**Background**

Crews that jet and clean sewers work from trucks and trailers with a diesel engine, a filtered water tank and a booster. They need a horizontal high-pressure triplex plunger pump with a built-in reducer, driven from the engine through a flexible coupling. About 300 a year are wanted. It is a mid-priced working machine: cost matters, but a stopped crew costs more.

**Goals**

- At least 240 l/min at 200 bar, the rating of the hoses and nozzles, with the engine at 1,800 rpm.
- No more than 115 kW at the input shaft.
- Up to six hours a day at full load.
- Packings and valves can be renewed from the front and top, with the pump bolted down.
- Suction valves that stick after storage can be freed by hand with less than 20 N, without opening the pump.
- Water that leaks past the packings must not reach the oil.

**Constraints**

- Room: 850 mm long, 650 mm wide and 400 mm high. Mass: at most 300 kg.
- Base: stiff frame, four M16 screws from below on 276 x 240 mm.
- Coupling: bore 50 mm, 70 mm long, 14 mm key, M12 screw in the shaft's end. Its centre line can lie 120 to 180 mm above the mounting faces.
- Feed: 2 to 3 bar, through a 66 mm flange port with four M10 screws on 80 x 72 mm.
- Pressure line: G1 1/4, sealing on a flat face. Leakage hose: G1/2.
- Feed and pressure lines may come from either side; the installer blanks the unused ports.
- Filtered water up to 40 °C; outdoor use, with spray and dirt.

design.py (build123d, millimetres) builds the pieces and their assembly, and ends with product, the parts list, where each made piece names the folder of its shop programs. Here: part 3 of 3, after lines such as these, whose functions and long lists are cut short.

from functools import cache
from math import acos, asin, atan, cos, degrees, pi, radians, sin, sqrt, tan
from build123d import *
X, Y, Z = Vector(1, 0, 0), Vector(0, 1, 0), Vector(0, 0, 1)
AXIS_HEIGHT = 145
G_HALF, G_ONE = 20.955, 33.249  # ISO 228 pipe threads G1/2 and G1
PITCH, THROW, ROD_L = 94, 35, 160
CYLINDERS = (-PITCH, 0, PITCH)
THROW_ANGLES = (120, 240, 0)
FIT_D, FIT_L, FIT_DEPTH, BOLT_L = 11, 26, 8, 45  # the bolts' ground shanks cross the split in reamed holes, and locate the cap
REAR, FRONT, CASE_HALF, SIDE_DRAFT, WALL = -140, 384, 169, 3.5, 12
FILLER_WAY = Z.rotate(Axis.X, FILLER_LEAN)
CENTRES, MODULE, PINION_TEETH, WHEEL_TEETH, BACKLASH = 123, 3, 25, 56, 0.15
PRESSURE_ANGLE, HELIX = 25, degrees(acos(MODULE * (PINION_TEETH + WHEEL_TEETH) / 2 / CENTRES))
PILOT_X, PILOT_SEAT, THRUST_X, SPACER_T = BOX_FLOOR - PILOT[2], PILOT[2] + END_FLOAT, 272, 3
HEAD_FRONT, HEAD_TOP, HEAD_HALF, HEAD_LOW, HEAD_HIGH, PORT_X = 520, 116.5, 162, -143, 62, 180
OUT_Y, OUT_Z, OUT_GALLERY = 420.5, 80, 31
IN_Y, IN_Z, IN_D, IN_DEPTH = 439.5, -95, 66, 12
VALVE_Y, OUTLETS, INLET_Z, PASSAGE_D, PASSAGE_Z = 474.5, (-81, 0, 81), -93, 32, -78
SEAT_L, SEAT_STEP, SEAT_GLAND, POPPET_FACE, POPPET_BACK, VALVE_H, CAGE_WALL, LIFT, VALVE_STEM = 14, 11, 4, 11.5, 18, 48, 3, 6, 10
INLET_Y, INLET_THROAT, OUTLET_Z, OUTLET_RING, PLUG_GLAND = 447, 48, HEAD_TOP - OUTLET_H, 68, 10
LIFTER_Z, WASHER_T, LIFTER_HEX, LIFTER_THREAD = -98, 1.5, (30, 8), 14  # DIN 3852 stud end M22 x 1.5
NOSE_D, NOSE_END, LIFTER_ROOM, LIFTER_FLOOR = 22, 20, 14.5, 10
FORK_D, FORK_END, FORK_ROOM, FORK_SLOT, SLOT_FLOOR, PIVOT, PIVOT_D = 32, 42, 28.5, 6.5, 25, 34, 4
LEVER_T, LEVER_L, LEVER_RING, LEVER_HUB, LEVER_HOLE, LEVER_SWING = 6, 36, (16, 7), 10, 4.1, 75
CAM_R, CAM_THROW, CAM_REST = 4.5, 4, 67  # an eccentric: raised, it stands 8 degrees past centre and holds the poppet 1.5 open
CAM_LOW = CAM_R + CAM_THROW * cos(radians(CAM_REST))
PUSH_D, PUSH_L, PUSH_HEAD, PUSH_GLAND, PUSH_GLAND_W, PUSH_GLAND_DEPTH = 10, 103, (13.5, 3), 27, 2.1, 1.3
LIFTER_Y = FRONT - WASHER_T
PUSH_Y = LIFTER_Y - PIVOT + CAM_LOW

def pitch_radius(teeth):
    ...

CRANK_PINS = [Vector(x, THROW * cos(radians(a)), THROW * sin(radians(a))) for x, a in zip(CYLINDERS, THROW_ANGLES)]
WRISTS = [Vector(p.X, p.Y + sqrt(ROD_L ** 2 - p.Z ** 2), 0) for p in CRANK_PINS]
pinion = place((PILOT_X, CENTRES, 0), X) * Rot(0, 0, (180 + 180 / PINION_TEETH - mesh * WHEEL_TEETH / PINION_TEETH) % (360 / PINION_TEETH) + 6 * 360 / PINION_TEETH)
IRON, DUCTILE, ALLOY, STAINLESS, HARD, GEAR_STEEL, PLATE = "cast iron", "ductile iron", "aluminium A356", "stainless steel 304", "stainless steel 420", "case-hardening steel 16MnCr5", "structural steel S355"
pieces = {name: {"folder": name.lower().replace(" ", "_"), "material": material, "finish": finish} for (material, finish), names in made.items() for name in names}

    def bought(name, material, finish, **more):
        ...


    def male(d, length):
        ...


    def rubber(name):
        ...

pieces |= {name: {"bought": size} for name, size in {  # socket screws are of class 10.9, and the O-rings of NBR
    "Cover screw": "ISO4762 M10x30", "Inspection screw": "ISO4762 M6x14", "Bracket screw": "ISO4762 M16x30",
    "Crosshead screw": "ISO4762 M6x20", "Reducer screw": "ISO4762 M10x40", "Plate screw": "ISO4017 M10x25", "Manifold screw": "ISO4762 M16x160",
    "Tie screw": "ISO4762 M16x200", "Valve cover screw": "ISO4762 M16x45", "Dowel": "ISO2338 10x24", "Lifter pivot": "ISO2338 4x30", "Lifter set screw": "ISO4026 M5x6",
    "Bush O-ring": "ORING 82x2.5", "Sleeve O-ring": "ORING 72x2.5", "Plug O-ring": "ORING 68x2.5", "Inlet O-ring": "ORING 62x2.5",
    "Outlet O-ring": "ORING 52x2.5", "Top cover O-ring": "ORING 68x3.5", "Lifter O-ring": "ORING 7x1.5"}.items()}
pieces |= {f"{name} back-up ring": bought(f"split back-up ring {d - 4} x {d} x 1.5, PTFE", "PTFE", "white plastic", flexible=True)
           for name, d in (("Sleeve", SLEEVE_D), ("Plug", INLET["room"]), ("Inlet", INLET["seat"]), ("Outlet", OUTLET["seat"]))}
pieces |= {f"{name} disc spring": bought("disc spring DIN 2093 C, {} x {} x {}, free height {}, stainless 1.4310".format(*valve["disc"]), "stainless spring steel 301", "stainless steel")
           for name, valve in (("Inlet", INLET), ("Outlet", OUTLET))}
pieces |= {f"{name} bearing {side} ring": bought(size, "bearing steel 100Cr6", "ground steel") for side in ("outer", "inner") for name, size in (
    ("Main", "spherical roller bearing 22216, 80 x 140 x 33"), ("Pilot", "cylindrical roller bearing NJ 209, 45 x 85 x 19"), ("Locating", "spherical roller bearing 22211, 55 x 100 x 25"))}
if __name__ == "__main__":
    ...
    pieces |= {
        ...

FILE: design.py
        "Rear cover O-ring": rubber("O-ring 265 x 3.5, NBR"), "Reducer O-ring": rubber("O-ring 255 x 3.5, NBR"), "Inspection O-ring": rubber("O-ring 180 x 3.5, NBR"),
        "Rod oil seal": rubber("rod oil seal 40 x 80 x 8, NBR"), "Input seal": bought("rotary shaft seal 55 x 75 x 8, type A, FKM", "rubber FKM", "brown rubber"),
        "High-pressure seal": rubber("plunger seal 45 x 60 x 7.5, fabric-reinforced NBR U-cup, 250 bar"), "Low-pressure seal": rubber("plunger seal 45 x 53 x 5.5, NBR U-cup"),
        "Support ring": bought("anti-extrusion ring 45 x 60 x 3, PTFE", "PTFE", "white plastic"),
        "Plug washer": bought("flat sealing ring DIN 7603 21 x 26 x 1.5, copper, for G 1/2", "copper", "copper"),
        "Lifter washer": bought("flat sealing ring DIN 7603 22 x 27 x 1.5, copper, for M22", "copper", "copper"),
        "Plunger washer": bought("flat sealing ring DIN 7603 10 x 16 x 1, copper, for M10", "copper", "copper"),
        "Oil plug": bought("hexagon head plug G1/2 x 12, steel", "steel C45", "zinc steel", threads=male(G_HALF, 12)),
        "Drain plug": bought("screw plug DIN908 G1/2, stainless, hexagon socket 10", STAINLESS, "stainless steel", threads=male(G_HALF, 14)),
        "Dipstick": bought("vented oil filler cap G1 with dipstick", "PA6", "black plastic", threads=male(G_ONE, 14)),
        "Hole cap": bought("push-in cap for M16 tapped holes", "LDPE", "black plastic"),
        "Plunger": bought("ceramic plunger 45 x 117, solid alumina, ground and polished", "alumina ceramic", "white ceramic", grams=680),
        "Rod cap screw": bought("fitted connecting-rod bolt M10 x 45, shank 11 h6, hexagon socket 8, class 12.9", "alloy steel 42CrMo4", "blackened steel",
                                threads=[{"male": True, "d": 10, "pitch": 1.5, "from": [0, 0, -FIT_L], "to": [0, 0, -BOLT_L]}]),
        "Bearing shell": bought("half bearing shell 80 x 84 x 31, steel-backed bronze", "mild steel strip with sintered bronze lining", "bronze"),
        "Cap shell": bought("half bearing shell 80 x 84 x 31 with oil holes and groove, steel-backed bronze", "mild steel strip with sintered bronze lining", "bronze"),
        "Small-end bush": bought("wrapped bimetal bush 35 x 39 x 30 with oil hole and groove", "mild steel strip with sintered bronze lining", "bronze"),
        "Wrist pin circlip": bought("bore circlip DIN 472 35 x 1.5, groove 37 x 1.6", "spring steel", "blackened steel", flexible=True),
        "Bore circlip": bought("bore circlip DIN 472 100 x 3, groove 103.5 x 3.15", "spring steel", "blackened steel"),
        "Shaft circlip": bought("shaft circlip DIN 471 55 x 2, groove 52 x 2.15", "spring steel", "blackened steel", flexible=True),
        "Gear key": bought("parallel key DIN6885 A 22 x 14 x 70, steel C45", "steel C45", "steel"),
        "Input key": bought("parallel key DIN6885 A 14 x 9 x 60, steel C45", "steel C45", "steel"),
    }
    pieces["Lifter body"]["threads"] = [{"male": True, "d": 22, "pitch": 1.5, "from": [0, 0, 3], "to": [0, 0, LIFTER_THREAD]}]
    pieces["Manifold"]["threads"] = [{"male": False, "d": 22, "pitch": 1.5, "from": [x, FRONT, LIFTER_Z], "to": [x, FRONT + LIFTER_THREAD, LIFTER_Z]} for x in CYLINDERS]

    THREE = (1, 2, 3)

    def each(name, last=3, first=1):
        return [f"{name}-{n}" for n in range(first, last + 1)]

    def world(point):
        return list(Vector(point) + Z * AXIS_HEIGHT)

    def put(names, way=None, travel=0, **more):
        return {"put": names if isinstance(names, list) else [names], **({"from": list(way), "travel": travel} if way else {}), **more}

    def group(name, *steps):
        return {"group": name, "steps": list(steps)}

    def slide(name, point, way, travel, **more):
        return {"name": name, "type": "slide", "on": "frame", "moves": name, "at": world(point), "axis": list(way), "range": travel, **more}

    def hinge(name, on, point, **more):
        return {"name": name, "type": "hinge", "on": on, "moves": name, "at": world(point), "axis": list(X), **more}

    bodies = {"frame": ["Crankcase-1"],
              "input": ["Pinion-1", "Input key-1", "Pilot bearing inner ring-1", "Locating bearing inner ring-1", "Bearing spacer-1", "Shaft circlip-1"],
              "crank": ["Crankshaft-1", "Gear spacer-1", "Gear key-1", "Wheel-1", "Retaining plate-1"] + each("Plate screw", 2) + each("Main bearing inner ring", 2)}
    joints = [hinge("input", "frame", (THRUST_X, CENTRES, 0)), hinge("crank", "frame", (0, 0, 0))]
    joins = [["Filler tube-1", "Rear cover-1", "press"], ["Rating plate-1", "Crankcase-1", "glue"], ["Input seal-1", "Reducer cover-1", "press"], ["Input key-1", "Pinion-1", "press"],
             ["Gear key-1", "Crankshaft-1", "press"], ["Wheel-1", "Crankshaft-1", "press"], ["Bore circlip-1", "Reducer cover-1", "snap"],
             ["Pilot bearing inner ring-1", "Pinion-1", "press"], ["Locating bearing inner ring-1", "Pinion-1", "press"]]
    joins += [[c, base, "press"] for base, cs in (("Crankcase-1", each("Hole cap", 6) + each("Rod oil seal")), ("Reducer housing-1", each("Dowel", 2)), ("Crankshaft-1", each("Main bearing inner ring", 2))) for c in cs]
    joins += [[screw, "Crankshaft-1", "glue"] for screw in each("Plate screw", 2)]  # threadlocker, as on every screw that moves
    loops, followers, springs, stops, rods_in, caps_in, fluid_end, valves_in, lifters_in, pushed = [], [], [], [], [], [], [], [], [], {}
    for n, x, pin, wrist, outlet_x in zip(THREE, CYLINDERS, CRANK_PINS, WRISTS, OUTLETS):
        shank, lean = (wrist - pin).normalized(), pin.Z / THROW
        rod = [f"Connecting rod-{n}", f"Small-end bush-{n}", f"Bearing shell-{n}"]
        cap, bolts = [f"Rod cap-{n}", f"Cap shell-{n}"], each("Rod cap screw", 2 * n, 2 * n - 1)
        clips, screws = each("Wrist pin circlip", 2 * n, 2 * n - 1), each("Crosshead screw", 4 * n, 4 * n - 3)
        head = [f"Crosshead-{n}", f"Wrist pin-{n}", f"Crosshead rod-{n}"] + clips + screws  # the wrist pin is free to turn in the crosshead too
        bodies |= {f"rod {n}": rod + cap + bolts, f"plunger {n}": head + [f"{p}-{n}" for p in ("Splash washer", "Plunger", "Plunger washer", "Plunger screw")],
                   f"inlet {n}": [f"Inlet poppet-{n}"], f"outlet {n}": [f"Outlet poppet-{n}"], f"lifter {n}": [f"Lifter lever-{n}"], f"push {n}": [f"Lifter pin-{n}", f"Lifter O-ring-{n}"]}
        joints += [hinge(f"rod {n}", "crank", pin), slide(f"plunger {n}", wrist, Y, [ROD_L - THROW - wrist.Y, ROD_L + THROW - wrist.Y]),
                   slide(f"inlet {n}", (x, INLET_Y, INLET_Z), Y, [0, LIFT], holds_by="load"), slide(f"outlet {n}", (outlet_x, VALVE_Y, OUTLET_Z), Z, [0, LIFT], holds_by="load"),
                   hinge(f"lifter {n}", "frame", (x, LIFTER_Y - PIVOT, LIFTER_Z), range=[-LEVER_SWING, 0], holds_by=[f"Lifter lever-{n}", f"Lifter pin-{n}"]),
                   slide(f"push {n}", (x, PUSH_Y, LIFTER_Z), Y, [0, CAM_R + CAM_THROW - CAM_LOW])]
        joins += [[rod[1], rod[0], "press"], [f"Lifter pivot-{n}", f"Lifter fork-{n}", "press"]]
        joins += [[screw, base, "glue"] for base, set_in in ((rod[0], bolts), (head[0], screws), (head[2], [f"Plunger screw-{n}"])) for screw in set_in]
        loops.append({"between": [f"rod {n}", f"plunger {n}"], "at": world(wrist), "axis": list(X)})
        followers += [{"joint": f"{joint} {n}", "between": [f"{name}-{n}", f"{driver}-{n}"], "toward": -1}
                      for joint, name, driver in (("push", "Lifter pin", "Lifter lever"), ("inlet", "Inlet poppet", "Lifter pin"))]
        for name, foot, way in (("Inlet", Vector(x, INLET_Y, INLET_Z), Y), ("Outlet", Vector(outlet_x, VALVE_Y, OUTLET_Z), Z)):
            joint = f"{name.lower()} {n}"
            springs.append({"copy": f"{name} spring-{n}", "from": [joint, world(foot + way * POPPET_BACK)], "to": ["frame", world(foot + way * (VALVE_H - CAGE_WALL))]})
            joins.append([f"{name} cage-{n}", f"{name} seat-{n}", "snap"])
            stops += [{"joint": joint, "at": at, "between": [f"{name} poppet-{n}", f"{name} {other}-{n}"]} for at, other in ((0, "seat"), (LIFT, "cage"))]
            valves_in += [group(f"{joint} valve", put(f"{name} seat-{n}"), put(f"{name} back-up ring-{n}", -way, 20), put(f"{name} O-ring-{n}", -way, 20),
                                *[put(f"{name} {p}-{n}", way, 50) for p in ("poppet", "spring", "cage", "disc spring")]), put(f"@{joint} valve", way, 90)]
        springs.append({"copy": f"Lifter spring-{n}", "from": [f"push {n}", world((x, PUSH_Y + PUSH_HEAD[1], LIFTER_Z))], "to": ["frame", world((x, LIFTER_Y - LIFTER_FLOOR, LIFTER_Z))]})
        stops += [{"joint": f"lifter {n}", "at": at, "between": [f"Lifter lever-{n}", f"Lifter fork-{n}"]} for at in (-LEVER_SWING, 0)]
        rods_in += [group(f"rod {n}", put(rod[0]), put(rod[1], X, 40), put(rod[2], -shank, 45), put(head[0], Y, 70), put(head[1], X, 75), put(clips[0], -X, 12), put(clips[1], X, 12),
                          put(head[2], Y, 10), put(screws, Y, 25)),
                    put(f"@rod {n}", path=[[0, -76, 0], [0, -3, -20.5 * lean], [0, -420, 0]])]
        pushed |= {c: [0, (58.5 if pin.Z else 64) - pin.Y, 0] for c in rod + head}
        caps_in += [group(f"cap {n}", put(cap[0]), put(cap[1], shank, 45)), put(f"@cap {n}", path=[list(-shank * 45), [0, -5, -45 * lean], [0, -160, 0]])]
        detour = [[PITCH / 2, 0, 0], [0, -24, -36 * lean]]  # for the screw that lies behind the rim of the opening
        caps_in += [put(b, path=[list(-shank * 50), *detour * (side * lean < 0), [0, -140, 0]]) for b, side in zip(bolts, (-1, 1))]
        fluid_end += [group(f"gland {n}", put(f"Centring bush-{n}"), put(f"Bush O-ring-{n}", Y, 15), group(f"bottom {n}", put(f"Bottom ring-{n}"), put(f"Sleeve O-ring-{n + 6}", Y, 15),
                            put(f"Low-pressure seal-{n}", Y, 15)), put(f"@bottom {n}", Y, 40), put(f"Lantern ring-{n}", Y, 30)), put(f"@gland {n}", Y, 140)]
        valves_in += [group(f"sleeve {n}", put(f"Cylinder sleeve-{n}"), *[put(f"Sleeve {p}-{k}", -Y, 130) for k in (n + 3, n) for p in ("back-up ring", "O-ring")],
                            *[put(f"{p}-{n}", -Y, 30) for p in ("Head ring", "High-pressure seal", "Support ring")]), put(f"@sleeve {n}", Y, 145),
                      group(f"plug {n}", put(f"Valve plug-{n}"), put(f"Plug back-up ring-{n}", Y, 25), put(f"Plug O-ring-{n}", -Y, 25)), put(f"@plug {n}", Y, 35)]
        lifters_in += [put(f"Lifter washer-{n}", -Y, 10), put(f"Lifter body-{n}", -Y, 20), put(f"Lifter spring-{n}", -Y, 50),
                       group(f"push {n}", put(f"Lifter pin-{n}"), put(f"Lifter O-ring-{n}", Y, 80)), put(f"@push {n}", -Y, 125),
                       group(f"fork {n}", put(f"Lifter fork-{n}"), put(f"Lifter lever-{n}", -Y, 30), put(f"Lifter pivot-{n}", X, 40)), put(f"@fork {n}", -Y, 25), put(f"Lifter set screw-{n}", -Z, 10)]

    order = [
        put("Crankcase-1"), *rods_in, put("Crankshaft-1", X, 360, aside=pushed),
        *[step for n, way in ((1, -X), (2, X)) for step in (put([f"Main bearing {side} ring-{n}" for side in ("inner", "outer")], way, 130), put(f"Side gasket-{n}", way, 95))],
        put("Reducer housing-1", X, 130), put(each("Reducer screw", 8), X, 110),
        put("Gear spacer-1", X, 95), put("Gear key-1", path=[[0, 0, 10], [85, 0, 0]]), put("Pilot bearing outer ring-1", X, 85),
        put("Wheel-1", X, 90), put("Retaining plate-1", X, 10), put(each("Plate screw", 2), X, 30),  # the anvil bears on the crank's other end, which is still open
        put(each("Plug washer", 2), -X, 10), put(each("Oil plug", 2), -X, 20), put("Bearing cover-1", -X, 45), put(each("Cover screw", 8), -X, 45), *caps_in,
        group("rear cover", put("Rear cover-1"), put("Filler tube-1", FILLER_WAY, 70), put("Rear cover O-ring-1", Y, 10)), put("@rear cover", -Y, 30), put(each("Cover screw", 14, 9), -Y, 60),
        group("pinion", put("Pinion-1"), put(["Locating bearing inner ring-1", "Locating bearing outer ring-1"], X, 115), put("Bearing spacer-1", X, 95), put("Shaft circlip-1", X, 90),
              put("Pilot bearing inner ring-1", -X, 25), put("Reducer cover-1", X, 130), put("Bore circlip-1", -X, 95)),  # its bearings are pressed on at the bench
        put("Reducer O-ring-1", X, 30), put("@pinion", X, 85, lead=-2 * pi * pitch_radius(PINION_TEETH) / tan(radians(HELIX)), at=world((0, CENTRES, 0))),
        put(each("Dowel", 2), X, 70), put(each("Reducer screw", 15, 9), X, 55), put("Input seal-1", X, 85), put("Input key-1", pinion.x_axis.direction, 30),
        put(each("Rod oil seal"), Y, 140), put(each("Splash washer"), Y, 100), put(each("Plunger"), Y, 100), put(each("Plunger washer"), Y, 10), put(each("Plunger screw"), Y, 145), *fluid_end,
        group("manifold", put("Manifold-1"), *lifters_in, put(each("Plug washer", 5, 3), -Z, 15), put(each("Drain plug"), -Z, 25)),
        put("@manifold", Y, 200), put(each("Manifold screw", 2), Y, 185), *valves_in, put(each("Top cover O-ring"), Z, 10),
        put("Outlet cover-1", Z, 10), put(each("Valve cover screw", 8), Z, 70), put("Inlet cover-1", Y, 10), put(each("Tie screw", 6) + each("Valve cover screw", 14, 9), Y, 230),
        *[step for n, way, lid in ((1, Z, "Inspection"), (2, -Z, "Drain")) for step in (
            put(f"Inspection O-ring-{n}", way, 12), put(f"{lid} cover-1", way, 12), put(each("Inspection screw", 2 * n, 2 * n - 1), way, 25))],
        put(each("Lifting bracket", 2), Z, 10), put(each("Bracket screw", 2), Z, 40), put(each("Hole cap", 6), Z, 15), put("Rating plate-1", Z, 10), put("Dipstick-1", FILLER_WAY, 135)]

    def beat(k):
        """A sixth of a crank turn, the input anticlockwise; each valve is open while its plunger draws or delivers."""
        valves = {f"{name} {n}": LIFT * (way * sin(radians(a - 60 * k + 30)) > 0) for n, a in zip(THREE, THROW_ANGLES) for name, way in (("inlet", -1), ("outlet", 1))}
        return {"move": {"input": 60 * k * WHEEL_TEETH / PINION_TEETH, **valves}, "seconds": 0.4, "steady": True}

    product = {
        "name": "Triplex high-pressure plunger pump with reducer", "yearly": 300, "pieces": pieces, "bodies": bodies, "joins": joins, "joints": joints, "loops": loops,
        "couples": [{"follows": "crank", "drive": "input", "ratio": -PINION_TEETH / WHEEL_TEETH, "between": ["Wheel-1", "Pinion-1"]}],
        "followers": followers, "springs": springs, "stops": stops, "order": order, "stands": False, "mounted": ["Crankcase-1"],
        "show": [beat(k) for k in range(1, 13)] + [{"move": {"lifter 1": -LEVER_SWING}, "seconds": 0.5}, {"move": {"lifter 1": 0}, "seconds": 0.5}],
        "spec": {
            "size": [583, 770.5, 356], "grams": 250000,
            "mates": [["Crankcase-1", "M16"], ["Manifold-1", "G1 1/4"], ["Drain cover-1", "G1/2"], ["Pinion-1", "M12"]],
            "loads": [{"joint": "input", "newton_metres": 545}, {"in": "Manifold-1", "bar": 200}, {"in": "Cylinder sleeve-2", "bar": 200}, {"on": "Lifting bracket-2", "newtons": 1700, "way": [0, 0, 1]}],
            "work": [{"drive": "lifter 1", "by": "finger", "out": "inlet 1", "travel": 1.4}],
            "flows": [{"of": "water", "bar": 200, "in": world((5 - PORT_X, IN_Y, IN_Z)), "out": world((5 - PORT_X, OUT_Y, OUT_Z)),
                       "open": {"inlet 2": LIFT, "outlet 2": LIFT}, "shut": {"inlet 2": 0, "outlet 2": 0}}]},
    }
